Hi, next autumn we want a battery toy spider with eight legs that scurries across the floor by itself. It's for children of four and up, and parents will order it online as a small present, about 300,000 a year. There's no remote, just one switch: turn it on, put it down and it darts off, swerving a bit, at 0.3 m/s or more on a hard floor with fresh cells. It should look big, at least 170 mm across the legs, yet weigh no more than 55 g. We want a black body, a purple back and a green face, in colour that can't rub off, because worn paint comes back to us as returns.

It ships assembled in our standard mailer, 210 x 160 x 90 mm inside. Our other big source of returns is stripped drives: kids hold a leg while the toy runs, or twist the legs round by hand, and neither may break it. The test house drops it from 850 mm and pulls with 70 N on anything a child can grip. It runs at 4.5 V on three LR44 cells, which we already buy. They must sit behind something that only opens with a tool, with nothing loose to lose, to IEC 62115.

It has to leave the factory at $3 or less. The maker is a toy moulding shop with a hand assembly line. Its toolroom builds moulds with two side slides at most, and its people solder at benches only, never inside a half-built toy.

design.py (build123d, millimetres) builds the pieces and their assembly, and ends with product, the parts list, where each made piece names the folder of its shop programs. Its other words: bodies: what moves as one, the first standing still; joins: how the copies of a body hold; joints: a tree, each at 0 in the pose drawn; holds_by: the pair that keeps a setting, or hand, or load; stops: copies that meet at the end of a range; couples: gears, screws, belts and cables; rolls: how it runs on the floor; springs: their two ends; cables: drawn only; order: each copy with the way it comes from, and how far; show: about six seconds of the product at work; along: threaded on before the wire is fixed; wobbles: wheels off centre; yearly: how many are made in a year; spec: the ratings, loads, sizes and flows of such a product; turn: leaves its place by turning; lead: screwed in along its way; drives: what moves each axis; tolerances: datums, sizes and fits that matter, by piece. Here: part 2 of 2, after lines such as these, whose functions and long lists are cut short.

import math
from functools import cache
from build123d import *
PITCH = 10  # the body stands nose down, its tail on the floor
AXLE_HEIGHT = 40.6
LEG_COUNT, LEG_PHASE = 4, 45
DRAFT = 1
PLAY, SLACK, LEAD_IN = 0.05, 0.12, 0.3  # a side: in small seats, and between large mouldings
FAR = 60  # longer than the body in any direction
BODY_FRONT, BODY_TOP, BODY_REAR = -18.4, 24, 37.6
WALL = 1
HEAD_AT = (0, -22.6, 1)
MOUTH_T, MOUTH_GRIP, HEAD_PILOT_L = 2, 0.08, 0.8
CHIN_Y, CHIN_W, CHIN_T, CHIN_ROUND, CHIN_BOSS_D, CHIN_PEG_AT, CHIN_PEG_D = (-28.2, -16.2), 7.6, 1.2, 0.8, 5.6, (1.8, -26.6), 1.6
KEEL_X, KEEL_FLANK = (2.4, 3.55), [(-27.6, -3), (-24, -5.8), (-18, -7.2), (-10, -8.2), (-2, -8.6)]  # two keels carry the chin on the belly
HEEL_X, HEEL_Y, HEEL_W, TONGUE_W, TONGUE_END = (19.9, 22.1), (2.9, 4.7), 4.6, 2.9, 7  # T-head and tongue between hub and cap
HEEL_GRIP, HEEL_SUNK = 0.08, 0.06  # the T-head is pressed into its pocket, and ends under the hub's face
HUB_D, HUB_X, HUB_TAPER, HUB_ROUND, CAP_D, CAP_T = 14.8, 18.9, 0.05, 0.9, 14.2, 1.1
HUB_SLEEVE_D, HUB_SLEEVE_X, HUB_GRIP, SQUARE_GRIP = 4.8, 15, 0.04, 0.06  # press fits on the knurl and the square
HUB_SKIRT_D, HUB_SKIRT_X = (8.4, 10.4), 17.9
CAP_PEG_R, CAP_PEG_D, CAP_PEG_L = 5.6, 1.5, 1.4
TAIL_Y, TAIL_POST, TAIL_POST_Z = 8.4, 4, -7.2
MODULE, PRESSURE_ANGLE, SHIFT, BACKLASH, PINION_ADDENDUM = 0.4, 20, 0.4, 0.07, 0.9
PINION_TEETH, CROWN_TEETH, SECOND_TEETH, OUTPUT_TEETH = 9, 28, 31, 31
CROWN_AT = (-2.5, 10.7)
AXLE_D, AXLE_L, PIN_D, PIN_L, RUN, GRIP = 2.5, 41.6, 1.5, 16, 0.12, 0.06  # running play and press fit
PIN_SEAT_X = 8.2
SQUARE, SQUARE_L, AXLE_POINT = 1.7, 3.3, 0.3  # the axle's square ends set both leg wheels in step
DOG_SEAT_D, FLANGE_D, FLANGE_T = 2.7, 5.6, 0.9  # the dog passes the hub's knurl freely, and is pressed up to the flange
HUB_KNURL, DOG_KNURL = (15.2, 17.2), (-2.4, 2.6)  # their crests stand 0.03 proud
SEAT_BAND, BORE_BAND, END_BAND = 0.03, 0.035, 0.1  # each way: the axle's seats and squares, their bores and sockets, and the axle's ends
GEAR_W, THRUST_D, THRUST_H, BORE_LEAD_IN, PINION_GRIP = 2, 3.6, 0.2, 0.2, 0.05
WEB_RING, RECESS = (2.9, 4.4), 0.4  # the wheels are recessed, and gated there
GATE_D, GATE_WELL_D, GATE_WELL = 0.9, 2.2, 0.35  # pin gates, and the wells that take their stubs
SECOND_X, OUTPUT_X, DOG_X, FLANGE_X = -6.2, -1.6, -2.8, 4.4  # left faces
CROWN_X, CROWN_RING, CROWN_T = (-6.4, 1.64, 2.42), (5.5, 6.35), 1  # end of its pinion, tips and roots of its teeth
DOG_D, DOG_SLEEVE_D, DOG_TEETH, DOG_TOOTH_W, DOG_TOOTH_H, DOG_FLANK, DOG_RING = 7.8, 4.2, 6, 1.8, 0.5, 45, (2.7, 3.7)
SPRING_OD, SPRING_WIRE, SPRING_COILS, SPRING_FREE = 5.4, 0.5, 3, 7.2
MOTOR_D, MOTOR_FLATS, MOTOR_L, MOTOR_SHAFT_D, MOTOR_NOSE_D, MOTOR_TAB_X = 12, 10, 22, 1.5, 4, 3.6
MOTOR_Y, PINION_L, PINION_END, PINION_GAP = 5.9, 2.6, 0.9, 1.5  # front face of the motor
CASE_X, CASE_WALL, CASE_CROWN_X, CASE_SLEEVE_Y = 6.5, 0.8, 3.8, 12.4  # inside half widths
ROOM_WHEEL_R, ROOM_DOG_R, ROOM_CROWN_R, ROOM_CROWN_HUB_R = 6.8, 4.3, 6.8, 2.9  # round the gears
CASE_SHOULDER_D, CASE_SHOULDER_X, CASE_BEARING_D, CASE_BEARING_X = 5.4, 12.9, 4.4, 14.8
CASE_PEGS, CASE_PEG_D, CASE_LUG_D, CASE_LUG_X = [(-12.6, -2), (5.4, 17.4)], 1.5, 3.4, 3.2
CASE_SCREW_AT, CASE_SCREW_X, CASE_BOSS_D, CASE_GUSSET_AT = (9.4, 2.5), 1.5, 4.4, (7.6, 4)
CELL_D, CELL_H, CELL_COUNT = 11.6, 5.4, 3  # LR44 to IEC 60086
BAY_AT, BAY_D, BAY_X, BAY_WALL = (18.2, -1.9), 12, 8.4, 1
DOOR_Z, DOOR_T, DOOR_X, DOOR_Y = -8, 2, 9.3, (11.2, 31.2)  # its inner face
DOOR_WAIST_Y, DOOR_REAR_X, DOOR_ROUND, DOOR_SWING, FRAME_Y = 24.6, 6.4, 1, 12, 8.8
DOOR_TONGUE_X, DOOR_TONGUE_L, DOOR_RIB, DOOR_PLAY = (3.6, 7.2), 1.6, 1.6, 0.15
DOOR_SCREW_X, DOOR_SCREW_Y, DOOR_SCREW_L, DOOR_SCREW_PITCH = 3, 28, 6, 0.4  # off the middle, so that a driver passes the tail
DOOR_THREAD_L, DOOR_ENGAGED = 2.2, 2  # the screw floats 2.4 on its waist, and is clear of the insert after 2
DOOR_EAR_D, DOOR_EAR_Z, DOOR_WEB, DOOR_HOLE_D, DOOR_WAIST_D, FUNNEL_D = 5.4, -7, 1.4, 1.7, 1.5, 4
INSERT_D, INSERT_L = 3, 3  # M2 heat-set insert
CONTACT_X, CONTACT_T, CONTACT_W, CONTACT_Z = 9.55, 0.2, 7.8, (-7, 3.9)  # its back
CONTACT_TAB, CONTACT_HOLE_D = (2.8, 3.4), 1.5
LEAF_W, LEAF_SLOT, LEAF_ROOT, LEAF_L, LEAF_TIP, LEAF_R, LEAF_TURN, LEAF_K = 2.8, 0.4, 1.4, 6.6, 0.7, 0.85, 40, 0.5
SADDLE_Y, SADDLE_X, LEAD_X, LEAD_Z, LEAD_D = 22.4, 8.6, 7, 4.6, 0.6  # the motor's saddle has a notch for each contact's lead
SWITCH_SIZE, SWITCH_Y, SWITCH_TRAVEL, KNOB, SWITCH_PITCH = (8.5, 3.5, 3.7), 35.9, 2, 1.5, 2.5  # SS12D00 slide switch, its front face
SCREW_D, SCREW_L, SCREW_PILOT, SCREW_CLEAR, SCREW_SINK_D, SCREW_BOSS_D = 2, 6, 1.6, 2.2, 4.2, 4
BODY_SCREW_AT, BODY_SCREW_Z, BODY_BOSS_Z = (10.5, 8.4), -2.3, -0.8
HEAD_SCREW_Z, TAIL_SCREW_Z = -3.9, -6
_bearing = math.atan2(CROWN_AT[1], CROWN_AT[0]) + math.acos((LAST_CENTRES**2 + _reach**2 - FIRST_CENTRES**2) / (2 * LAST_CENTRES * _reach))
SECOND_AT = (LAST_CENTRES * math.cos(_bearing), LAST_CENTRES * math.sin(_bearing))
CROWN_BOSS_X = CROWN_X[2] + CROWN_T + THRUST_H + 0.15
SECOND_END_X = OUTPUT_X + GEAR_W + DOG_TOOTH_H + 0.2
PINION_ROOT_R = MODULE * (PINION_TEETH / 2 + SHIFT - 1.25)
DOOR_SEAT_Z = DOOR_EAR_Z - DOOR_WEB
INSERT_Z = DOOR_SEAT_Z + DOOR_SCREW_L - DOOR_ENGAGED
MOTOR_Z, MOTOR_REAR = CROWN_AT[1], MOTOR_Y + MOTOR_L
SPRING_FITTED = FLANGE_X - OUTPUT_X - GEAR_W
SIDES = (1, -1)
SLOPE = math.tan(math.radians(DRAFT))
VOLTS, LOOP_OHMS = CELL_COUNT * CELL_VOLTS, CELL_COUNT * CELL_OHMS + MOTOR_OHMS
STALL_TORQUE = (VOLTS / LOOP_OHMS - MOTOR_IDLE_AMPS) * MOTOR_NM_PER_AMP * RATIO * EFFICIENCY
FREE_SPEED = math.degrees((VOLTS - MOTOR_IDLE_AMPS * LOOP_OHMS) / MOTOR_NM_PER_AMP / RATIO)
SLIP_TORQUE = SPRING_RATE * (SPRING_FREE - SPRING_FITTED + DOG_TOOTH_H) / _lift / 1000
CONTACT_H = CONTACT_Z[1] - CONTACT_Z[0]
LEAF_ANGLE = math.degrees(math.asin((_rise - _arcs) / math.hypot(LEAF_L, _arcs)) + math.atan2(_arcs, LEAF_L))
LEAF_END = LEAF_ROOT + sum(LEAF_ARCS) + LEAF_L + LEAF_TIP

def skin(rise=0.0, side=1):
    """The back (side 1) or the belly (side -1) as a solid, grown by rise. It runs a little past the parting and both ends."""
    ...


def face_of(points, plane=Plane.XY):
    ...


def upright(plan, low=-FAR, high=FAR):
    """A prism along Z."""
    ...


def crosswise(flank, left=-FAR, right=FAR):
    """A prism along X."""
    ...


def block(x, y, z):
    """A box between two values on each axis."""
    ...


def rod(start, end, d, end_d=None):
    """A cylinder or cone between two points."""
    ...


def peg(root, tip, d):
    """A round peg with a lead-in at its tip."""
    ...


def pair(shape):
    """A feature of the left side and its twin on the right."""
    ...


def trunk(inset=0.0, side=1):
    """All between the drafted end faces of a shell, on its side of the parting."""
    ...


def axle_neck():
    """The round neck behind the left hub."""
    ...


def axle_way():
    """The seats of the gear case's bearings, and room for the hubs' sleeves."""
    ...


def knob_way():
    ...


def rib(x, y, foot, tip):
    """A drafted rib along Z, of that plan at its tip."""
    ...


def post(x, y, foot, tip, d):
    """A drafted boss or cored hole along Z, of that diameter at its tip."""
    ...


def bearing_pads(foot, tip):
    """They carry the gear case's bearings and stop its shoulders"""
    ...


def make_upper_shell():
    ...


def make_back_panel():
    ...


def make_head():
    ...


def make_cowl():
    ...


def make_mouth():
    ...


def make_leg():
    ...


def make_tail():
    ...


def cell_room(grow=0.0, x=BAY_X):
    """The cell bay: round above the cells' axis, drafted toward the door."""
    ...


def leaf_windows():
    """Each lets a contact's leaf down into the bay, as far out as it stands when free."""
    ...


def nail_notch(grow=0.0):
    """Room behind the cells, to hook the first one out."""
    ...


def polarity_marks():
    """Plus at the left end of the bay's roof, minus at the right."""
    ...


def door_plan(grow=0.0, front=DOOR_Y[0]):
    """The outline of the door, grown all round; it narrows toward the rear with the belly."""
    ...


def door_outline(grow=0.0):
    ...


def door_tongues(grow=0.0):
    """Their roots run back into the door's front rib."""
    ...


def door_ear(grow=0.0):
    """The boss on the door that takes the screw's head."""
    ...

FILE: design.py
@cache
def make_lower_shell():
    floor, (bay_y, bay_z) = DOOR_Z - DOOR_T, BAY_AT
    with BuildPart() as fittings:
        x, y = BODY_SCREW_AT
        add(pair(post(x, y, floor, 1, SCREW_SINK_D + 1.9)))
        add(pair(rib((x, 16), (y - 2.2, y + 2.2), floor, 1)))
        add(bearing_pads(floor, 1))
        add(post(0, TAIL_Y, floor, TAIL_SCREW_Z, TAIL_POST + 2.4))
        add(post(DOOR_SCREW_X, DOOR_SCREW_Y, floor, INSERT_Z + INSERT_L, 2 * INSERT_D))
        add(post(DOOR_SCREW_X, DOOR_SCREW_Y, floor, DOOR_EAR_Z + WALL, DOOR_EAR_D + 2 * WALL))
        # the switch lies on two stepped ribs, against their stops
        half = SWITCH_SIZE[0] / 2
        add(pair(rib((half - 0.9, half + 1), (SWITCH_Y - SWITCH_SIZE[1] - 1.2, BODY_REAR), floor, -PLAY)))
    with BuildPart() as bay:
        add(cell_room(BAY_WALL, CONTACT_X - 0.55))
        add(pair(rib((BAY_X - 0.2, CONTACT_X + WALL - 0.1), (bay_y - CONTACT_W / 2 - WALL, bay_y + CONTACT_W / 2 + WALL), floor, CONTACT_Z[1])))
        add(nail_notch(BAY_WALL))
        # saddle of the motor, with the notches that the leads are pressed into
        saddle = MOTOR_Z - MOTOR_FLATS / 2 - SLACK
        add(rib((-SADDLE_X, SADDLE_X), (SADDLE_Y - WALL / 2, SADDLE_Y + WALL / 2), bay_z, saddle))
        notch = [(LEAD_X + side * w, z) for side in SIDES for w, z in ((LEAD_D / 2 + PLAY, LEAD_Z - LEAD_D / 2 - PLAY), (LEAD_D / 2 + PLAY, saddle - 0.4), (LEAD_D + 0.2, saddle + 0.1))[::side]]
        add(pair(Solid.extrude(face_of(notch, Plane.XZ.offset(-SADDLE_Y - WALL)), (0, -2 * WALL, 0))), mode=Mode.SUBTRACT)
    with BuildPart() as room:
        add(skin(-WALL, -1) & trunk(WALL, -1))
        with BuildSketch(Plane.XY.offset(DOOR_Z + WALL)):  # over the rear of the door's seat
            add(door_plan(-0.3, bay_y + CONTACT_W / 2))
        extrude(amount=bay_z - DOOR_Z, taper=-DRAFT)
        add(fittings.part, mode=Mode.SUBTRACT)
    with BuildPart() as shell:
        add(skin(0, -1))
        add(pair(axle_neck()))
        add(trunk(0, -1), mode=Mode.INTERSECT)
        with BuildSketch(Plane.XY.offset(floor)):  # the frame shuts the door in on all sides
            add(door_plan(DOOR_PLAY + WALL, FRAME_Y + DOOR_PLAY + WALL))
        extrude(amount=bay_z - floor, taper=-DRAFT)
        with BuildSketch(Plane.XY.offset(-MOUTH_T)):  # chin, with the front screw's boss, its keels, and two pegs that the mouth is pressed on
            with Locations((0, sum(CHIN_Y) / 2)):
                RectangleRounded(CHIN_W, CHIN_Y[1] - CHIN_Y[0], CHIN_ROUND)
        extrude(amount=-CHIN_T, taper=5)
        add(post(0, HEAD_AT[1], -MOUTH_T, HEAD_SCREW_Z, CHIN_BOSS_D))
        add(pair(rib(KEEL_X, (CHIN_Y[0], 0), -MOUTH_T, floor) & crosswise([*KEEL_FLANK, (KEEL_FLANK[-1][0], KEEL_FLANK[0][1])])))
        add(pair(peg((*CHIN_PEG_AT, -MOUTH_T), (*CHIN_PEG_AT, LEAD_IN), CHIN_PEG_D)))
        add(room.part, mode=Mode.SUBTRACT)
        add(bay.part)
        add([*axle_way(), knob_way(), cell_room(), door_outline(DOOR_PLAY), *door_tongues(DOOR_PLAY), door_ear(0.2)], mode=Mode.SUBTRACT)
        add([nail_notch(), polarity_marks()], mode=Mode.SUBTRACT)
        # slots of the contacts, with windows for their leaves
        add(pair(rib((CONTACT_X - CONTACT_T - 2 * PLAY, CONTACT_X), (bay_y - CONTACT_W / 2 - PLAY, bay_y + CONTACT_W / 2 + PLAY), *CONTACT_Z[::-1])), mode=Mode.SUBTRACT)
        add(leaf_windows(), mode=Mode.SUBTRACT)
        add(block((-half - 0.1, half + 0.1), (SWITCH_Y - SWITCH_SIZE[1] - 0.1, SWITCH_Y + 0.1), (-SWITCH_SIZE[2] / 2, 1)), mode=Mode.SUBTRACT)
        for x, y, seat in [(0, HEAD_AT[1], HEAD_SCREW_Z), *((side * BODY_SCREW_AT[0], BODY_SCREW_AT[1], BODY_SCREW_Z) for side in SIDES)]:
            add([post(x, y, floor - 1, seat, SCREW_SINK_D), rod((x, y, seat), (x, y, 1), SCREW_CLEAR)], mode=Mode.SUBTRACT)
        add(pair(rod((*BODY_SCREW_AT, BODY_BOSS_Z), (*BODY_SCREW_AT, 1), SCREW_BOSS_D)), mode=Mode.SUBTRACT)
        add(rod((0, HEAD_AT[1], -MOUTH_T - HEAD_PILOT_L), (0, HEAD_AT[1], -MOUTH_T), SCREW_BOSS_D + PLAY, SCREW_BOSS_D + SLACK), mode=Mode.SUBTRACT)
        with BuildSketch(Plane.XY.offset(TAIL_POST_Z)):
            with Locations((0, TAIL_Y)):
                RectangleRounded(TAIL_POST + 0.15, TAIL_POST + 0.15, 1.2)
        extrude(amount=-4, mode=Mode.SUBTRACT)
        add(rod((0, TAIL_Y, floor), (0, TAIL_Y, 0), SCREW_CLEAR), mode=Mode.SUBTRACT)
        # a funnel leads the door's screw to the insert, which is melted in from inside, down to a shoulder
        with Locations(Plane((DOOR_SCREW_X, DOOR_SCREW_Y, DOOR_EAR_Z), z_dir=(0, 0, -1))):
            CounterSinkHole(SCREW_CLEAR / 2, FUNNEL_D / 2, INSERT_Z - DOOR_EAR_Z, 70)
        with Locations((DOOR_SCREW_X, DOOR_SCREW_Y, INSERT_Z + INSERT_L)):
            Hole(INSERT_D / 2, INSERT_L)
    return shell.part


@cache
def make_battery_door():
    front, floor = DOOR_Y[0], DOOR_Z - DOOR_T
    with BuildPart() as door:
        add(door_outline())
        # its front edge is bevelled to swing on the tongues
        add(crosswise([(front, DOOR_Z), (front + DOOR_T * math.tan(math.radians(DOOR_SWING)), floor), (front - 1, floor)]), mode=Mode.SUBTRACT)
        with BuildSketch(Plane.XY.offset(DOOR_Z)):  # two ribs stiffen it and cradle the cells
            with Locations(*((0, BAY_AT[0] + side * (BAY_D / 2 - 0.9)) for side in SIDES)):
                Rectangle(2 * DOOR_TONGUE_X[1], 1.4)
        extrude(amount=DOOR_RIB)
        add([*door_tongues(), door_ear()])
        chamfer(door.edges().filter_by(Axis.X).group_by(Axis.Y)[0].group_by(Axis.Z)[-1], 2 * LEAD_IN)
        # the thread is driven through this hole once; the screw's waist then floats in it
        with Locations(Plane((DOOR_SCREW_X, DOOR_SCREW_Y, floor), z_dir=(0, 0, -1))):
            CounterBoreHole(DOOR_HOLE_D / 2, SCREW_SINK_D / 2, DOOR_SEAT_Z - floor)
    return door.part


def around(shape, count):
    """Copies at even steps about X."""
    return [Rot(360 * k / count, 0, 0) * shape for k in range(count)]


@cache
def make_hub():
    sleeve, (skirt_in, skirt_out), rim = HUB_SLEEVE_D / 2, (d / 2 for d in HUB_SKIRT_D), HUB_D / 2
    bore, step, (floor, face) = (AXLE_D - HUB_GRIP) / 2, AXLE_L / 2 - SQUARE_L + 0.1, HEEL_X
    with BuildPart() as hub:
        with BuildSketch() as section:
            Polygon((HUB_SLEEVE_X, bore + LEAD_IN), (HUB_SLEEVE_X + LEAD_IN, bore), (step, bore), (step + 0.5, bore - 0.5), (step + 0.5, 0), (face - GATE_WELL, 0),
                    (face - GATE_WELL, GATE_WELL_D / 2 - 0.2), (face, GATE_WELL_D / 2), (face, rim), (HUB_X, rim - HUB_TAPER), (HUB_X, skirt_out + 0.02), (HUB_SKIRT_X, skirt_out),
                    (HUB_SKIRT_X, skirt_in), (HUB_X, skirt_in - 0.02), (HUB_X, sleeve), (HUB_SLEEVE_X, sleeve - 0.05), align=None)
            fillet([v for v in section.vertices() if math.isclose(v.X, HUB_X) and v.Y < rim - 1], 0.3)
            fillet(section.vertices().sort_by_distance((HUB_X, rim, 0))[0], HUB_ROUND)
        revolve(axis=Axis.X)
        with BuildSketch(Plane.YZ.offset(step)):  # socket of the axle's square, which stops on its floor
            Rectangle(SQUARE - SQUARE_GRIP, SQUARE - SQUARE_GRIP)
        extrude(amount=AXLE_L / 2 - step, mode=Mode.SUBTRACT)
        with BuildSketch(Plane.YZ.offset(face)):  # pockets of the legs' heels, each with room for the heel's gate
            with PolarLocations(HEEL_Y[0] + HEEL_GRIP / 2, LEG_COUNT):
                Rectangle(HEEL_Y[1] - HEEL_Y[0] - HEEL_GRIP, HEEL_W - HEEL_GRIP, align=(Align.MIN, Align.CENTER))
                Rectangle(rim, TONGUE_W + PLAY, align=(Align.MIN, Align.CENTER))
                Rectangle(2 * GATE_WELL, GATE_WELL_D)
        extrude(amount=floor - face, mode=Mode.SUBTRACT)
        with Locations(Plane.YZ.offset(face)):  # seats of the cap's pegs
            with PolarLocations(CAP_PEG_R, LEG_COUNT, 180 / LEG_COUNT):
                Hole(CAP_PEG_D / 2 + 1.5 * PLAY, CAP_PEG_L + 0.4)
    return hub.part


@cache
def make_hub_cap():
    x, r = HEEL_X[1], CAP_D / 2
    top = x + CAP_T
    with BuildPart() as cap:
        with BuildSketch() as section:
            Polygon((x, 0), (top - 0.15, 0), (top - 0.15, 0.8), (top, 1.1), (top, 1.5), (top - 0.15, r - 1.4), (top, r - 1.1), (top, r - 0.03), (x, r), align=None)
            fillet(section.vertices().sort_by_distance((top, r, 0))[0], CAP_T / 2)
        revolve(axis=Axis.X)
        with BuildSketch(Plane.YZ.offset(x)):  # pegs
            with PolarLocations(CAP_PEG_R, LEG_COUNT, 180 / LEG_COUNT):
                Circle(CAP_PEG_D / 2)
        extrude(amount=-CAP_PEG_L)
        chamfer(cap.edges().group_by(Axis.X)[0], LEAD_IN)
    return cap.part


def involute(angle):
    return math.tan(angle) - angle


def half_tooth(teeth, shift, radius):
    """Half the angle that a tooth takes at that radius."""
    alpha = math.radians(PRESSURE_ANGLE)
    base = MODULE * teeth / 2 * math.cos(alpha)
    return (math.pi / 2 + 2 * shift * math.tan(alpha) - BACKLASH / MODULE / 2) / teeth + involute(alpha) - involute(math.acos(min(base / radius, 1)))


def toothed(teeth, shift):
    """The outline of an involute gear, with one tooth on its first axis."""
    pitch = MODULE * teeth / 2
    root, tip = pitch + MODULE * (shift - 1.25), pitch + MODULE * (shift + (PINION_ADDENDUM if teeth == PINION_TEETH else 1))
    low = max(root, pitch * math.cos(math.radians(PRESSURE_ANGLE)))
    radii = [low + (tip - low) * t for t in (0, 0.4, 1)]
    at = lambda r, a: Vector(r * math.cos(a), r * math.sin(a))
    edges = []
    for k in range(teeth):
        mid, step = 2 * math.pi * k / teeth, 2 * math.pi / teeth
        rise, fall = ([at(r, mid + side * half_tooth(teeth, shift, r)) for r in radii] for side in (-1, 1))
        foot = half_tooth(teeth, shift, low)
        gap = [fall[0], *([at(root, mid + foot), at(root, mid + step - foot)] if low > root else []), at(low, mid + step - foot)]
        edges += [Edge.make_three_point_arc(*rise), Edge.make_line(rise[-1], fall[-1]), Edge.make_three_point_arc(*fall[::-1]), *map(Edge.make_line, gap, gap[1:])]
    return Face(Wire(edges))


def bore(d, mouth):
    """A bore along X, with a lead-in at its mouth on the right."""
    with BuildPart() as hole:
        with BuildSketch():
            Polygon((mouth, 0), (FAR, 0), (FAR, d / 2), (mouth + BORE_LEAD_IN, d / 2), (mouth, d / 2 + BORE_LEAD_IN), align=None)
        revolve(axis=Axis.X)
    return hole.part


@cache
def make_pinion():
    with BuildPart() as pinion:
        with BuildSketch(Plane.YZ):
            add(toothed(PINION_TEETH, SHIFT))
        extrude(amount=PINION_L + PINION_END)
        # the shaft stops on the floor of its bore
        add(bore(MOTOR_SHAFT_D - PINION_GRIP, 0) & block((0, PINION_L), (-FAR, FAR), (-FAR, FAR)), mode=Mode.SUBTRACT)
    return pinion.part


@cache
def make_crown_gear():
    end, tips, roots = CROWN_X
    sections = []
    for r in CROWN_RING:  # at each radius the tooth is that of the rack which the pinion rolls on there
        roll = r * PINION_TEETH / CROWN_TEETH
        lean = math.acos(MODULE * PINION_TEETH / 2 * math.cos(math.radians(PRESSURE_ANGLE)) / roll)
        half = lambda x: math.pi * r / CROWN_TEETH - roll * half_tooth(PINION_TEETH, SHIFT, roll) + (x - roll) * math.tan(lean) - BACKLASH
        sections.append(Wire.make_polygon([(x, r, side * half(x)) for x, side in ((tips, -1), (tips, 1), (roots, 1), (roots, -1))]))
    hub, rim, back, thrust = MODULE * (PINION_TEETH / 2 + PINION_ADDENDUM + SHIFT), CROWN_RING[1] + 0.1, roots + CROWN_T, THRUST_D / 2
    shoulder = SECOND_X + GEAR_W + 0.7
    with BuildPart() as gear:
        with BuildSketch() as section:
            Polygon((shoulder, 0), (back + THRUST_H, 0), (back + THRUST_H, thrust), (back, thrust), (back, rim), (roots, rim), (roots, hub + 0.15), (shoulder, hub + 0.05), align=None)
            fillet(section.vertices().sort_by_distance((roots, hub, 0))[0], 0.4)
        revolve(axis=Axis.X)
        with BuildSketch(Plane.YZ.offset(end)):
            add(toothed(PINION_TEETH, SHIFT))
        extrude(amount=shoulder - end)
        add(around(Solid.make_loft(sections, ruled=True), CROWN_TEETH))
        add(bore(PIN_D + RUN, end), mode=Mode.SUBTRACT)
    return gear.part


def recess(face, depth):
    """The ring that is cored out of a wheel's web, from that face."""
    inner, outer = WEB_RING
    return Solid.revolve(face_of([(face, inner - 0.2), (face + depth, inner), (face + depth, outer - 0.2), (face, outer)]), 360, Axis.X)


@cache
def make_second_gear():
    with BuildPart() as gear:
        with BuildSketch(Plane.YZ.offset(SECOND_X)):
            add(toothed(SECOND_TEETH, -SHIFT))
        extrude(amount=GEAR_W)
        with BuildSketch(Plane.YZ.offset(SECOND_X + GEAR_W)):
            add(toothed(PINION_TEETH, SHIFT))
        extrude(amount=SECOND_END_X - SECOND_X - GEAR_W)
        # a thrust ring at each end
        with BuildSketch(Plane.YZ.offset(SECOND_X)):
            Circle(THRUST_D / 2)
        extrude(amount=-THRUST_H)
        with BuildSketch(Plane.YZ.offset(SECOND_END_X)):
            Circle(PINION_ROOT_R - PLAY)
        extrude(amount=THRUST_H)
        add([bore(PIN_D + RUN, SECOND_X - THRUST_H), recess(SECOND_X, RECESS), recess(SECOND_X + GEAR_W, -RECESS)], mode=Mode.SUBTRACT)
    return gear.part


def dog_teeth(grow=0.0):
    """The clutch's face teeth, which stand on the dog and sink into the output gear."""
    foot = DOG_TOOTH_W / 2 + grow
    tip = foot - (DOG_TOOTH_H + grow) / math.tan(math.radians(DOG_FLANK))
    x, (inner, outer) = (OUTPUT_X, OUTPUT_X + DOG_TOOTH_H + grow), DOG_RING
    tooth = face_of([(x[0], -foot), (x[0], foot), (x[1], tip), (x[1], -tip)], Plane.XZ.offset(-inner + 4 * grow))
    return around(Solid.extrude(tooth, (0, outer - inner + 8 * grow, 0)), DOG_TEETH)


@cache
def make_output_gear():
    with BuildPart() as gear:
        with BuildSketch(Plane.YZ.offset(OUTPUT_X)):
            add(toothed(OUTPUT_TEETH, -SHIFT))
        extrude(amount=GEAR_W)
        add([bore(DOG_SLEEVE_D + RUN, OUTPUT_X), recess(OUTPUT_X + GEAR_W, -RECESS), *dog_teeth(0.02)], mode=Mode.SUBTRACT)
    return gear.part


@cache
def make_clutch_dog():
    """Its sleeve carries the output gear and the spring, and stops on the axle's flange: that sets the spring's length."""
    hole, sleeve, rim = (DOG_SEAT_D - GRIP) / 2, DOG_SLEEVE_D / 2, DOG_D / 2
    with BuildPart() as dog:
        with BuildSketch():
            Polygon((DOG_X, hole), (FLANGE_X - BORE_LEAD_IN, hole), (FLANGE_X, hole + BORE_LEAD_IN), (FLANGE_X, sleeve - 0.25), (FLANGE_X - 0.4, sleeve - 0.05),
                    (OUTPUT_X, sleeve), (OUTPUT_X, rim), (DOG_X, rim - 0.05), align=None)
        revolve(axis=Axis.X)
        add(dog_teeth())
    return dog.part


@cache
def make_clutch_spring():
    with BuildPart() as spring:
        with BuildSketch():
            Circle(SPRING_OD / 2)
            Circle(SPRING_OD / 2 - SPRING_WIRE, mode=Mode.SUBTRACT)
        extrude(amount=SPRING_FITTED)
    return spring.part


def axle_profile():
    """Radius and place along the axle, from its right end to its left."""
    r, seat, flange, half, step = AXLE_D / 2, DOG_SEAT_D / 2, FLANGE_D / 2, AXLE_L / 2, AXLE_L / 2 - SQUARE_L
    corner, back = SQUARE / math.sqrt(2), FLANGE_X + FLANGE_T
    end = [(r, step - 0.1), (corner, step), (corner, half - 2 * AXLE_POINT), (SQUARE / 2 - AXLE_POINT / 2, half), (0, half)]
    return [*((x, -z) for x, z in reversed(end)), (r, DOG_X - 0.2), (seat, DOG_X + 0.1), (seat, FLANGE_X), (flange, FLANGE_X), (flange, back - 0.2), (flange - 0.2, back),
            (r + 0.2, back), (r, back + 0.2), *end]


@cache
def make_axle():
    with BuildPart() as axle:
        with BuildSketch(Plane.XZ):
            Polygon(*axle_profile(), align=None)
        revolve(axis=Axis.Z)
        with BuildSketch(Plane.XY.offset(AXLE_L / 2 - SQUARE_L), Plane.XY.offset(-AXLE_L / 2)):
            Circle(AXLE_D)
            Rectangle(SQUARE, SQUARE, mode=Mode.SUBTRACT)
        extrude(amount=SQUARE_L, mode=Mode.SUBTRACT)
    return axle.part


def belt_round(circles):
    """The outline of a band round circles (centre, radius), taken anticlockwise."""
    runs = []
    for (a, p), (b, q) in zip(circles, circles[1:] + circles[:1]):
        turn = math.atan2(b[1] - a[1], b[0] - a[0]) - math.acos((p - q) / math.dist(a, b))
        runs.append(turn)
    at = lambda centre, r, t: Vector(centre[0] + r * math.cos(t), centre[1] + r * math.sin(t))
    edges = []
    for k, (centre, r) in enumerate(circles):
        came, goes = runs[k - 1], runs[k - 1] + (runs[k] - runs[k - 1]) % (2 * math.pi)
        edges += [Edge.make_three_point_arc(*(at(centre, r, t) for t in (came, (came + goes) / 2, goes))), Edge.make_line(at(centre, r, goes), at(*circles[(k + 1) % len(circles)], goes))]
    return Wire(edges)


def chamber(axle_r, crown_r, wall, depth):
    """The room of the gears from the split outward, drafted."""
    rings = [Plane.YZ.offset(x) * belt_round([((0, 0), axle_r + g), (CROWN_AT, crown_r + g), (SECOND_AT, ROOM_WHEEL_R + g)])
             for x, g in ((0, wall), (depth, wall - depth * SLOPE))]
    return Solid.make_loft(rings, ruled=True)


def slab(start, end):
    """All between two faces across Y, which close in away from the split."""
    reach = MOTOR_D / 2 + 2 * CASE_WALL
    return upright([(0, start), (reach, start + reach * SLOPE), (reach, end - reach * SLOPE), (0, end)])


def boss(at, foot, tip, d):
    """A drafted boss along X, of that diameter at its tip."""
    return rod((foot, *at), (tip, *at), d + 2 * abs(tip - foot) * SLOPE, d)


def motor_can(grow, start, end, draft=0.0):
    """The flatted can of the motor, along Y at its height."""
    half, flat = MOTOR_D / 2 + grow, MOTOR_FLATS / 2 + grow
    near, far = flat + draft, flat + draft - FAR * SLOPE * bool(draft)
    flats = face_of([(0, -near), (FAR, -far), (FAR, far), (0, near), (-FAR, far), (-FAR, -far)], Plane.XZ.offset(-start))
    return Pos(0, 0, MOTOR_Z) * (rod((0, start, 0), (0, end, 0), 2 * half) & Solid.extrude(flats, (0, end - start, 0)))


@cache
def case_half():
    with BuildPart() as sleeve:
        add(motor_can(PLAY + CASE_WALL, 0, FAR, 0.1))
        add(slab(MOTOR_Y - 2 * CASE_WALL, CASE_SLEEVE_Y), mode=Mode.INTERSECT)
    with BuildPart() as gear_room:
        add([chamber(ROOM_WHEEL_R, ROOM_CROWN_R, 0, CASE_CROWN_X), chamber(ROOM_DOG_R, ROOM_CROWN_HUB_R, -0.02, CASE_X)])
        add(rod((0, CROWN_AT[0], MOTOR_Z), (0, MOTOR_Y, MOTOR_Z), MODULE * (PINION_TEETH + 5)))
        add(slab(MOTOR_Y - CASE_WALL - 0.05, FAR) & rod((0, MOTOR_Y, MOTOR_Z), (FAR, MOTOR_Y, MOTOR_Z), 12.4, 14.4), mode=Mode.SUBTRACT)  # the motor's front wall
    with BuildPart() as half:
        add(chamber(ROOM_WHEEL_R, ROOM_CROWN_R, CASE_WALL, CASE_CROWN_X + CASE_WALL))
        add(chamber(ROOM_DOG_R, ROOM_CROWN_HUB_R, CASE_WALL - 0.02, CASE_X + CASE_WALL))
        add(sleeve.part)
        add([boss((0, 0), CASE_X, CASE_SHOULDER_X, CASE_SHOULDER_D), boss((0, 0), CASE_SHOULDER_X, CASE_BEARING_X, CASE_BEARING_D - 0.08)])
        add([boss(at, CASE_X, PIN_SEAT_X + CASE_WALL, THRUST_D) for at in (CROWN_AT, SECOND_AT)])
        add([boss(at, 0, CASE_LUG_X, CASE_LUG_D) for at in CASE_PEGS])
        add(gear_room.part, mode=Mode.SUBTRACT)
        add(motor_can(PLAY, 0, FAR, 0.1) & slab(MOTOR_Y - 0.12, FAR / 2), mode=Mode.SUBTRACT)
        add(rod((0, CROWN_AT[0], MOTOR_Z), (0, MOTOR_Y, MOTOR_Z), MOTOR_NOSE_D + 2 * PLAY), mode=Mode.SUBTRACT)
        # the axle runs in the outer end of each horn
        add([boss((0, 0), CASE_X, CASE_SHOULDER_X - 0.5, AXLE_D + RUN + 3 * BORE_LEAD_IN), bore(AXLE_D + RUN, CASE_SHOULDER_X - 0.5)], mode=Mode.SUBTRACT)
    return half.part


def pin_seats(*mouths):
    """The blind bores of the crown gear's and the second gear's pin in a case half, each with its lead-in."""
    return [Pos(0, *at) * bore(PIN_D + 0.02, x) & block((0, PIN_SEAT_X), (-FAR, FAR), (-FAR, FAR)) for at, x in zip((CROWN_AT, SECOND_AT), mouths)]


def screw_lug(length):
    """The boss of the screw that closes the gear case, tied into the corner under the motor."""
    return boss(CASE_SCREW_AT, 0, length, CASE_BOSS_D) + boss(CASE_GUSSET_AT, 0, length, CASE_BOSS_D / 2)


def thrust_finger():
    """Half a tube round the second gear's pin, on the side away from the crown gear: the second gear's thrust ring runs on its end."""
    tip, inner = SECOND_END_X + THRUST_H + 0.1, PIN_D + 2 * BORE_LEAD_IN + 0.05
    away = (Vector(0, *SECOND_AT) - Vector(0, *CROWN_AT)).normalized()
    tube = boss(SECOND_AT, CASE_X + 0.1, tip, THRUST_D) - boss(SECOND_AT, tip, CASE_X + 0.1, inner)
    return tube.split(Plane((tip, *SECOND_AT), z_dir=away + Vector(SLOPE, 0, 0)))


@cache
def make_left_gear_case():
    with BuildPart() as case:
        add(case_half())
        add(boss(CROWN_AT, CASE_X + 0.1, CROWN_BOSS_X, THRUST_D))  # thrust boss of the crown gear
        add([thrust_finger(), screw_lug(CASE_SCREW_X)])
        add(pin_seats(CROWN_BOSS_X, CASE_X), mode=Mode.SUBTRACT)
        with Locations(Plane.YZ):
            with Locations(*CASE_PEGS):
                Hole(CASE_PEG_D / 2 + PLAY, CASE_LUG_X - CASE_WALL)
            with Locations(CASE_SCREW_AT):
                Hole(SCREW_CLEAR / 2, CASE_SCREW_X)
    return case.part


@cache
def make_right_gear_case():
    with BuildPart() as case:
        add(case_half())
        depth = SCREW_L - CASE_SCREW_X + 0.1
        add(screw_lug(depth))
        add(pin_seats(CASE_X, CASE_X), mode=Mode.SUBTRACT)
        with Locations(Plane.YZ):
            with Locations(CASE_SCREW_AT):
                Hole(SCREW_PILOT / 2, depth)
        mirror(about=Plane.YZ, mode=Mode.REPLACE)
        add([peg((0, *at), (CASE_LUG_X - CASE_WALL - 0.2, *at), CASE_PEG_D) for at in CASE_PEGS])
    return case.part


def contact_outline():
    """The blank's corners (X, Y, radius): a plate and its solder tab."""
    w, (tab_w, tab_h) = CONTACT_W / 2, CONTACT_TAB
    return [(-w, 0, 0.6), (w, 0, 0.6), (w, CONTACT_H, 0.3), (tab_w / 2, CONTACT_H, 0.3), (tab_w / 2, CONTACT_H + tab_h, 0.8),
            (-tab_w / 2, CONTACT_H + tab_h, 0.8), (-tab_w / 2, CONTACT_H, 0.3), (-w, CONTACT_H, 0.3)]

def leaf_slot():
    """The U-shaped slot that frees the leaf."""
    a, b, low = LEAF_W / 2, LEAF_W / 2 + LEAF_SLOT, LEAF_ROOT - 0.4
    return [(-b, low, 0.2), (-a, low, 0.2), (-a, LEAF_END, 0.2), (a, LEAF_END, 0.2), (a, low, 0.2), (b, low, 0.2), (b, LEAF_END + LEAF_SLOT, 0.4), (-b, LEAF_END + LEAF_SLOT, 0.4)]


@cache
def make_contact():
    with BuildPart() as contact:
        with BuildSketch():
            for corners, mode in ((contact_outline(), Mode.ADD), (leaf_slot(), Mode.SUBTRACT)):
                with BuildLine():
                    FilletPolyline(*(c[:2] for c in corners), radius=[c[2] for c in corners], close=True)
                make_face(mode=mode)
            with Locations((0, CONTACT_H + CONTACT_TAB[1] - CONTACT_TAB[0] / 2)):
                Circle(CONTACT_HOLE_D / 2, mode=Mode.SUBTRACT)
            with Locations((0, LEAF_ROOT)):
                Rectangle(LEAF_W + LEAF_SLOT, LEAF_END - LEAF_ROOT + 0.1, align=(Align.CENTER, Align.MIN), mode=Mode.SUBTRACT)
        extrude(amount=CONTACT_T)
        with BuildSketch(Plane.YZ):
            with BuildLine():
                faces = []
                for z, inner, outer in ((CONTACT_T, 0, CONTACT_T), (0, CONTACT_T, 0)):
                    root = JernArc((LEAF_ROOT, z), (1, 0), LEAF_R + inner, LEAF_ANGLE)
                    blade = Line(root @ 1, root @ 1 + (root % 1) * LEAF_L)
                    crest = JernArc(blade @ 1, blade % 1, LEAF_R + outer, -LEAF_TURN)
                    faces.append(Line(crest @ 1, crest @ 1 + (crest % 1) * LEAF_TIP))
                Line(faces[0] @ 1, faces[1] @ 1)
                Line((LEAF_ROOT, 0), (LEAF_ROOT, CONTACT_T))
            make_face()
        extrude(amount=LEAF_W / 2, both=True)
    return contact.part


# ---- Bought parts


def make_motor():
    with BuildPart() as motor:
        add(motor_can(0, MOTOR_Y, MOTOR_REAR))
        add(rod((0, MOTOR_Y - 0.9, MOTOR_Z), (0, MOTOR_Y, MOTOR_Z), MOTOR_NOSE_D))
        add(pair(block((MOTOR_TAB_X - 0.7, MOTOR_TAB_X + 0.7), (MOTOR_REAR, MOTOR_REAR + 2), (MOTOR_Z - 0.15, MOTOR_Z + 0.15))))
        add(rod((0, 0, MOTOR_Z), (0, MOTOR_REAR - 1, MOTOR_Z), MOTOR_SHAFT_D + 0.04), mode=Mode.SUBTRACT)
    return motor.part


def make_motor_shaft():
    with BuildPart() as shaft:
        add(rod((0, MOTOR_Y - PINION_GAP - PINION_L, MOTOR_Z), (0, MOTOR_REAR - 1.1, MOTOR_Z), MOTOR_SHAFT_D))
        chamfer(shaft.edges().filter_by(GeomType.CIRCLE), 0.15)
    return shaft.part


def make_capacitor():
    y, z = MOTOR_REAR + 4.4, MOTOR_Z + 0.15 + 0.22
    with BuildPart() as capacitor:
        with Locations((0, y, z)):
            Cylinder(1.8, 1.8)
        fillet(capacitor.edges().filter_by(GeomType.CIRCLE), 0.7)
        add(pair(rod((0.7, y - 0.3, z), (MOTOR_TAB_X + 0.3, MOTOR_REAR + 0.6, z), 0.44)))
    return capacitor.part


def make_switch():
    length, depth, height = SWITCH_SIZE
    slot = (KNOB + SWITCH_TRAVEL) / 2
    with BuildPart() as switch:
        add(block((-length / 2, length / 2), (SWITCH_Y - depth, SWITCH_Y), (-height / 2, height / 2)))
        add(block((-slot, slot), (SWITCH_Y - 1.5, SWITCH_Y), (-KNOB / 2 - PLAY, KNOB / 2 + PLAY)), mode=Mode.SUBTRACT)
        add([block((k * SWITCH_PITCH - 0.3, k * SWITCH_PITCH + 0.3), (SWITCH_Y - depth - 2.5, SWITCH_Y - depth), (-0.15, 0.15)) for k in (-1, 0, 1)])
    return switch.part


def make_switch_knob():
    """At rest it stands at the right end, off."""
    with BuildPart() as knob:
        x = -SWITCH_TRAVEL / 2
        add(block((x - KNOB / 2, x + KNOB / 2), (SWITCH_Y - 1.45, SWITCH_Y + 3), (-KNOB / 2, KNOB / 2)))
    return knob.part


def make_cell():
    with BuildPart() as cell:
        r = CELL_D / 2
        with BuildSketch():
            Polygon((0, 0), (CELL_H, 0), (CELL_H, r - 0.3), (CELL_H - 0.3, r), (0.8, r), (0.4, r - 0.4), (0.4, 4.7), (0, 4.4), align=None)
        revolve(axis=Axis.X)
    return cell.part


def make_gear_pin():
    with BuildPart() as pin:
        Cylinder(PIN_D / 2, PIN_L, align=(Align.CENTER, Align.CENTER, Align.MIN))
        chamfer(pin.edges().filter_by(GeomType.CIRCLE), 0.15)
    return pin.part


def pan_head_screw(head_d, shank):
    with BuildPart() as screw:
        with BuildSketch(Plane.XZ):
            Polygon(*shank, (head_d / 2, 0), (head_d / 2, 0.9), (head_d / 3, 1.6), (0, 1.6), align=None)
        revolve(axis=Axis.Z)
        with BuildSketch(Plane.XY.offset(1.6)):
            Rectangle(2, 0.5)
            Rectangle(0.5, 2)
        extrude(amount=-0.9, mode=Mode.SUBTRACT)
    return screw.part


def make_screw():
    return pan_head_screw(3.8, [(0, -SCREW_L), (0.2, -SCREW_L), (SCREW_D / 2, 1.6 - SCREW_L), (SCREW_D / 2, 0)])


def make_door_screw():
    r, waist = SCREW_D / 2, DOOR_SCREW_L - DOOR_THREAD_L
    return pan_head_screw(3.8, [(0, -DOOR_SCREW_L), (r - 0.25, -DOOR_SCREW_L), (r, 0.25 - DOOR_SCREW_L), (r, -waist - 0.1), (DOOR_WAIST_D / 2, -waist), (DOOR_WAIST_D / 2, 0)])


def make_insert():
    with BuildPart() as insert:
        with BuildSketch():
            Circle(INSERT_D / 2)
            Circle(SCREW_D / 2, mode=Mode.SUBTRACT)
        extrude(amount=-INSERT_L)
    return insert.part


# ---- Places
BODY = Location((0, 0, AXLE_HEIGHT), (PITCH, 0, 0))
WHEELS = [Location((0, 0, AXLE_HEIGHT), (0, 0, turn)) * Rot(LEG_PHASE, 0, 0) for turn in (0, 180)]
ALONG_X, HEAD_DOWN = Rot(0, 90, 0), Rot(180, 0, 0)
# each gear is turned so that its teeth stand in the gaps of the one before
OUTPUT_TURN = math.degrees(_bearing)
SECOND_TURN = OUTPUT_TURN + 180 + 180 / PINION_TEETH
_line = math.degrees(math.atan2(CROWN_AT[1] - SECOND_AT[1], CROWN_AT[0] - SECOND_AT[0]))
CROWN_TURN = _line + 180 - 180 / PINION_TEETH + (_line - SECOND_TURN) * SECOND_TEETH / PINION_TEETH
PINION_TURN = CROWN_TURN * CROWN_TEETH / PINION_TEETH + 180 / PINION_TEETH


def at(x, y, z):
    """A point of the body in the product's frame."""
    return [round(v, 3) for v in (BODY * Pos(x, y, z)).position]


def way(x, y, z):
    """A direction of the body in the product's frame."""
    return [round(v, 5) for v in (Rot(PITCH, 0, 0) * Pos(Vector(x, y, z).normalized())).position]


def move(x, y, z):
    """A move along the body's axes in the product's frame."""
    return [round(v, 3) for v in (Rot(PITCH, 0, 0) * Pos(x, y, z)).position]


if __name__ == "__main__":
    leg, hub, hub_cap, contact, cell, gear_pin, screw = make_leg(), make_hub(), make_hub_cap(), make_contact(), make_cell(), make_gear_pin(), make_screw()
    assembly = Compound(children=[
        BODY * make_lower_shell(),  # Lower shell-1
        BODY * make_upper_shell(),  # Upper shell-1
        BODY * make_back_panel(),  # Back panel-1
        BODY * make_head(),  # Head-1
        BODY * make_cowl(),  # Cowl-1
        BODY * make_mouth(),  # Mouth-1
        BODY * make_tail(),  # Tail-1
        BODY * make_battery_door(),  # Battery door-1
        *[wheel * hub for wheel in WHEELS],  # Hub
        *[wheel * hub_cap for wheel in WHEELS],  # Hub cap
        *[wheel * Rot(360 / LEG_COUNT * k, 0, 0) * leg for wheel in WHEELS for k in range(LEG_COUNT)],  # Leg
        BODY * make_left_gear_case(),  # Left gear case-1
        BODY * make_right_gear_case(),  # Right gear case-1
        WHEELS[0] * ALONG_X * make_axle(),  # Axle-1
        BODY * Rot(OUTPUT_TURN, 0, 0) * make_clutch_dog(),  # Clutch dog-1
        BODY * Rot(OUTPUT_TURN, 0, 0) * make_output_gear(),  # Output gear-1
        BODY * Pos(OUTPUT_X + GEAR_W, 0, 0) * ALONG_X * make_clutch_spring(),  # Clutch spring-1
        BODY * Pos(0, *SECOND_AT) * Rot(SECOND_TURN, 0, 0) * make_second_gear(),  # Second gear-1
        BODY * Pos(0, *CROWN_AT) * Rot(CROWN_TURN, 0, 0) * make_crown_gear(),  # Crown gear-1
        *[BODY * Pos(-PIN_L / 2, *place) * ALONG_X * gear_pin for place in (SECOND_AT, CROWN_AT)],  # Gear pin
        BODY * Pos(0, MOTOR_Y - PINION_GAP, MOTOR_Z) * Rot(0, 0, -90) * Rot(PINION_TURN, 0, 0) * make_pinion(),  # Pinion-1
        BODY * make_motor(),  # Motor-1
        BODY * make_motor_shaft(),  # Motor shaft-1
        BODY * make_capacitor(),  # Capacitor-1
        BODY * make_switch(),  # Switch-1
        BODY * make_switch_knob(),  # Switch knob-1
        *[BODY * Location(Plane((side * CONTACT_X, BAY_AT[0], CONTACT_Z[0]), x_dir=(0, -side, 0), z_dir=(-side, 0, 0))) * contact for side in SIDES],  # Contact
        *[BODY * Pos((k - CELL_COUNT / 2) * CELL_H, *BAY_AT) * cell for k in range(CELL_COUNT)],  # Cell
        *[BODY * Pos(side * BODY_SCREW_AT[0], BODY_SCREW_AT[1], BODY_SCREW_Z) * HEAD_DOWN * screw for side in SIDES],  # Screw
        BODY * Pos(0, HEAD_AT[1], HEAD_SCREW_Z) * HEAD_DOWN * screw,  # Screw-3
        BODY * Pos(0, TAIL_Y, TAIL_SCREW_Z) * screw,  # Screw-4
        BODY * Pos(CASE_SCREW_X, *CASE_SCREW_AT) * ALONG_X * screw,  # Screw-5
        BODY * Pos(DOOR_SCREW_X, DOOR_SCREW_Y, DOOR_SEAT_Z) * HEAD_DOWN * make_door_screw(),  # Door screw-1
        BODY * Pos(DOOR_SCREW_X, DOOR_SCREW_Y, INSERT_Z + INSERT_L) * make_insert(),  # Insert-1
    ])

UP, DOWN, AHEAD, LEFT, RIGHT = way(0, 0, 1), way(0, 0, -1), way(0, -1, 0), [1, 0, 0], [-1, 0, 0]
LEGS = [[f"Leg-{side * LEG_COUNT + k + 1}" for k in range(LEG_COUNT)] for side in (0, 1)]
BLACK, PURPLE, GREEN, WHITE = "#1e1e20 plastic", "#55309a plastic", "#b4d416 plastic", "white plastic"
MOTOR_NAME = "brushed DC motor 12 x 22 with a knurled 1.5 shaft, 1.5 to 6 V, 9500 rpm and 0.45 A stalled at 6 V"
SWITCH_NAME = "slide switch SS12D00, 0.5 A"
TAB_Z, PIN_Y, MOTOR_TAB_Y = CONTACT_Z[1] + CONTACT_TAB[1] - CONTACT_TAB[0] / 2, SWITCH_Y - SWITCH_SIZE[1] - 2, MOTOR_REAR + 1.4


def made(name, material, finish, **more):
    return {name: {"folder": name.lower().replace(" ", "_"), "material": material, "finish": finish, **more}}


def put(copies, source, travel):
    return {"put": [copies] if isinstance(copies, str) else copies, "from": source, "travel": travel}


def lead(colour, *points):
    """A 30 AWG lead through (point, direction) pairs of the body."""
    return {"d": LEAD_D, "finish": f"{colour} plastic", "through": [["body", at(*p), way(*d)] for p, d in points]}


product = {
    "name": "Skitter Bot spider toy",
    "yearly": 300000,
    "pieces": {
        **made("Lower shell", "ABS", BLACK), **made("Upper shell", "ABS", BLACK), **made("Back panel", "ABS", PURPLE),
        **made("Head", "ABS", GREEN), **made("Cowl", "ABS", PURPLE), **made("Mouth", "TPE", GREEN),
        **made("Tail", "acetal (POM)", BLACK), **made("Battery door", "ABS", BLACK),
        **made("Hub", "ABS", BLACK), **made("Hub cap", "ABS", BLACK), **made("Leg", "PA6", BLACK),
        **made("Left gear case", "PA6", "grey plastic"), **made("Right gear case", "PA6", "grey plastic"),
        **made("Pinion", "acetal (POM)", WHITE), **made("Crown gear", "acetal (POM)", WHITE), **made("Second gear", "acetal (POM)", WHITE),
        **made("Output gear", "acetal (POM)", WHITE), **made("Clutch dog", "acetal (POM)", WHITE),
        **made("Axle", "bolt steel 23MnB4", "nickel steel"), **made("Clutch spring", "spring steel", "steel"),
        **made("Contact", "stainless spring steel 301", "nickel steel", flexible=True),
        "Gear pin": {"bought": "ISO2338 1.5x16"},
        "Motor": {"bought": MOTOR_NAME, "finish": "zinc steel", "material": "steel", "grams": 7.7},
        "Motor shaft": {"bought": MOTOR_NAME, "finish": "steel", "material": "steel", "grams": 0.3},
        "Capacitor": {"bought": "ceramic capacitor 100 nF 50 V", "finish": "#c98a2b plastic", "grams": 0.1},
        "Switch": {"bought": SWITCH_NAME, "finish": "nickel steel", "grams": 0.3},
        "Switch knob": {"bought": SWITCH_NAME, "finish": BLACK, "grams": 0.05},
        "Cell": {"bought": "LR44 alkaline button cell 1.5 V", "finish": "nickel steel", "material": "steel", "grams": 1.95},
        "Screw": {"bought": "TAPPING 2x6"},
        "Door screw": {"bought": "captive pan head screw M2x6 with a waisted shank", "finish": "nickel steel", "material": "steel", "grams": 0.2,
                       "threads": [{"male": True, "d": SCREW_D, "pitch": DOOR_SCREW_PITCH, "from": [0, 0, DOOR_THREAD_L - DOOR_SCREW_L], "to": [0, 0, -DOOR_SCREW_L]}]},
        "Insert": {"bought": "INSERT M2x3"},
    },
    "bodies": {
        "body": ["Lower shell-1"],
        "leg wheels": ["Axle-1", "Clutch dog-1", "Clutch spring-1", "Hub-1", "Hub-2", "Hub cap-1", "Hub cap-2", *LEGS[0], *LEGS[1]],
        "output gear": ["Output gear-1"],
        "second gear": ["Second gear-1"],
        "crown gear": ["Crown gear-1"],
        "rotor": ["Motor shaft-1", "Pinion-1"],
        "knob": ["Switch knob-1"],
    },
    "joins": [
        ["Back panel-1", "Upper shell-1", "glue"], ["Cowl-1", "Head-1", "glue"], ["Hub cap-1", "Hub-1", "glue"], ["Hub cap-2", "Hub-2", "glue"],
        ["Hub-1", "Axle-1", "press"], ["Hub-2", "Axle-1", "press"], ["Clutch dog-1", "Axle-1", "press"],
        ["Pinion-1", "Motor shaft-1", "press"], ["Insert-1", "Lower shell-1", "press"], ["Mouth-1", "Lower shell-1", "press"],
        *([leg, f"Hub-{k + 1}", "press"] for k, legs in enumerate(LEGS) for leg in legs),
        ["Capacitor-1", "Motor-1", "solder"],
    ],
    "joints": [
        {"name": "axle", "type": "hinge", "on": "body", "moves": "leg wheels", "at": at(0, 0, 0), "axis": LEFT},
        # too much torque lifts the output gear off the dog's teeth, against the spring; it then turns on the dog's sleeve
        {"name": "clutch", "type": "slide", "on": "leg wheels", "moves": "output gear", "at": at(OUTPUT_X, 0, 0), "axis": LEFT, "range": [0, DOG_TOOTH_H], "holds_by": "load"},
        {"name": "second gear", "type": "hinge", "on": "body", "moves": "second gear", "at": at(0, *SECOND_AT), "axis": LEFT},
        {"name": "crown gear", "type": "hinge", "on": "body", "moves": "crown gear", "at": at(0, *CROWN_AT), "axis": LEFT},
        {"name": "rotor", "type": "hinge", "on": "body", "moves": "rotor", "at": at(0, MOTOR_Y, MOTOR_Z), "axis": AHEAD},
        {"name": "switch", "type": "slide", "on": "body", "moves": "knob", "at": at(0, SWITCH_Y, 0), "axis": LEFT, "range": [0, SWITCH_TRAVEL],
         "holds_by": ["Switch-1", "Switch knob-1"]},
    ],
    "stops": [{"joint": "clutch", "at": 0, "between": ["Output gear-1", "Clutch dog-1"]},
              *({"joint": "switch", "at": end, "between": ["Switch knob-1", "Switch-1"]} for end in (0, SWITCH_TRAVEL))],
    "springs": [{"copy": "Clutch spring-1", "from": ["output gear", at(OUTPUT_X + GEAR_W, 0, 0)], "to": ["leg wheels", at(FLANGE_X, 0, 0)]}],
    "couples": [
        {"follows": "second gear", "drive": "axle", "ratio": -OUTPUT_TEETH / PINION_TEETH, "between": ["Second gear-1", "Output gear-1"]},
        {"follows": "crown gear", "drive": "second gear", "ratio": -SECOND_TEETH / PINION_TEETH, "between": ["Crown gear-1", "Second gear-1"]},
        {"follows": "rotor", "drive": "crown gear", "ratio": CROWN_TEETH / PINION_TEETH, "between": ["Pinion-1", "Crown gear-1"]},
    ],
    # Lifting the body over a leg takes 11.5 mN m. The motor stalls at 25 on fresh cells, and at 13.7 on cells run down to 1.3 V and 6 ohm; it is rated at its greatest output,
    # half of the stall. Gears, bearings and clutch are greased; the clutch holds the motor and the legs' landings, and slips when a hand or a fall forces a leg.
    "drives": [{"joint": "axle", "by": ["Motor-1", "Motor shaft-1"], "rated": round(STALL_TORQUE / 2, 4), "peak": round(min(STALL_TORQUE, SLIP_TORQUE), 4),
                "speed": round(FREE_SPEED, -1), "brake": False}],
    # The wheels are centred but rimless: the toy steps from tip to tip, hops 15 mm and swerves, and its tail drags
    "rolls": {"along": [0, -1, 0], "wheels": [["axle", *LEGS[0], *LEGS[1]]], "driven_by": "axle", "wobbles": True},
    # One rail: three LR44 cells, 4.5 V, 0.2 A and 0.5 W in the stalled motor. The cells' own resistance holds a short to 0.5 A, so there is no fuse.
    # There is no board, sensor, brake or encoder, and the switch is the only stop.
    # Plus contact - red lead - left pin of the switch; its middle pin - yellow lead - motor; motor - black lead - minus contact.
    # The capacitor lies across the motor's tabs. The leads are soldered to contacts, switch and motor at the bench, before these go into the shell,
    # and are then pressed into the saddle's notches. Nothing of the upper shell comes down near them.
    "cables": [
        lead("red", ((CONTACT_X - 0.3, BAY_AT[0] + 0.4, TAB_Z), (-0.8, 1, -0.3)), ((LEAD_X, SADDLE_Y, LEAD_Z), (0, 1, 0)), ((5.6, 27, 3), (-0.6, 1, -0.6)),
             ((SWITCH_PITCH + 0.3, PIN_Y + 0.4, 0.3), (-0.6, 1, -0.8))),
        lead("yellow", ((0, PIN_Y + 0.6, 0.3), (0.1, 0, 1)), ((2.4, 30.8, 5.5), (0.45, -0.1, 1)), ((MOTOR_TAB_X, MOTOR_TAB_Y, MOTOR_Z - 0.3), (0.1, -0.3, 1))),
        lead("black", ((-MOTOR_TAB_X, MOTOR_TAB_Y, MOTOR_Z - 0.3), (0, 0.1, -1)), ((-5, 28.2, 5.6), (-0.5, -0.8, -0.6)), ((-LEAD_X, SADDLE_Y, LEAD_Z), (0, -1, 0)),
             ((0.3 - CONTACT_X, BAY_AT[0] + 0.4, TAB_Z), (-0.8, -1, 0.3))),
    ],
    "order": [
        {"group": "axle", "steps": [{"put": ["Axle-1"]}, put("Clutch spring-1", RIGHT, 30), put("Output gear-1", RIGHT, 28), put("Clutch dog-1", RIGHT, 30)]},
        {"group": "motor", "steps": [{"put": ["Motor-1", "Motor shaft-1"]}, put("Pinion-1", AHEAD, 8), put("Capacitor-1", UP, 12)]},
        {"group": "gearbox", "steps": [{"put": ["Right gear case-1"]}, put(["Gear pin-1", "Gear pin-2"], LEFT, 20), put("Second gear-1", LEFT, 20), put("@axle", LEFT, 35),
                                       put("@motor", LEFT, 30), put("Crown gear-1", LEFT, 30), put("Left gear case-1", LEFT, 28), put("Screw-5", LEFT, 20)]},
        {"group": "back", "steps": [{"put": ["Upper shell-1"]}, put("Back panel-1", UP, 20)]},
        {"group": "head", "steps": [{"put": ["Head-1"]}, put("Cowl-1", AHEAD, 18)]},
        *({"group": f"{name} wheel", "steps": [{"put": [f"Hub-{k + 1}"]}, put(LEGS[k], side, 12), put(f"Hub cap-{k + 1}", side, 80)]}
          for k, (name, side) in enumerate((("left", LEFT), ("right", RIGHT)))),
        {"put": ["Lower shell-1"]}, put("Insert-1", UP, 15), put("Tail-1", DOWN, 12), put("Screw-4", UP, 22), put(["Contact-1", "Contact-2"], UP, 18),
        put(["Switch-1", "Switch knob-1"], UP, 15), put("@gearbox", UP, 25), put("Mouth-1", UP, 35), put("@back", UP, 30), put(["Screw-1", "Screw-2"], DOWN, 15),
        put("@head", UP, 30), put("Screw-3", DOWN, 15), put("@left wheel", LEFT, 15), put("@right wheel", RIGHT, 15),
        *({"put": [f"Cell-{k + 1}"], "path": [move(0, 0, -8), move(0, 3, -6)]} for k in range(CELL_COUNT)),
        {"put": ["Battery door-1"], "turn": {"at": at(0, DOOR_Y[0] - DOOR_PLAY, DOOR_Z), "axis": LEFT, "angle": -DOOR_SWING},
         "path": [move(0, 3, -3 * math.tan(math.radians(DOOR_SWING))), move(0, 6, -8)]},
        {**put("Door screw-1", DOWN, 10), "lead": DOOR_SCREW_PITCH, "at": at(DOOR_SCREW_X, DOOR_SCREW_Y, 0)},
    ],
    "show": [{"move": {"switch": SWITCH_TRAVEL}, "seconds": 0.7}, {"move": {"axle": 630}, "seconds": 4.6, "steady": True}, {"move": {"switch": 0}, "seconds": 0.7}],
    # The press fits are held to either side of their sizes, squares and sockets like the round seats. The axle's ends set the play between hubs and gear case.
    "tolerances": {
        "Axle": {"features": [*({"at": [AXLE_D / 2, 0, side * sum(HUB_KNURL) / 2], "size": [-SEAT_BAND, SEAT_BAND]} for side in SIDES),
                              {"at": [DOG_SEAT_D / 2, 0, 0], "size": [-SEAT_BAND, SEAT_BAND]},
                              *({"at": [0, 0, side * AXLE_L / 2], "place": END_BAND} for side in SIDES)]},
        "Hub": {"features": [{"at": [sum(HUB_KNURL) / 2, 0, 0], "size": [-BORE_BAND, BORE_BAND]}]},
        "Clutch dog": {"features": [{"at": [0, 0, 0], "size": [-BORE_BAND, BORE_BAND]}]},
    },
    "spec": {"grams": 40, "size": [190, None, None], "volts": VOLTS},
}
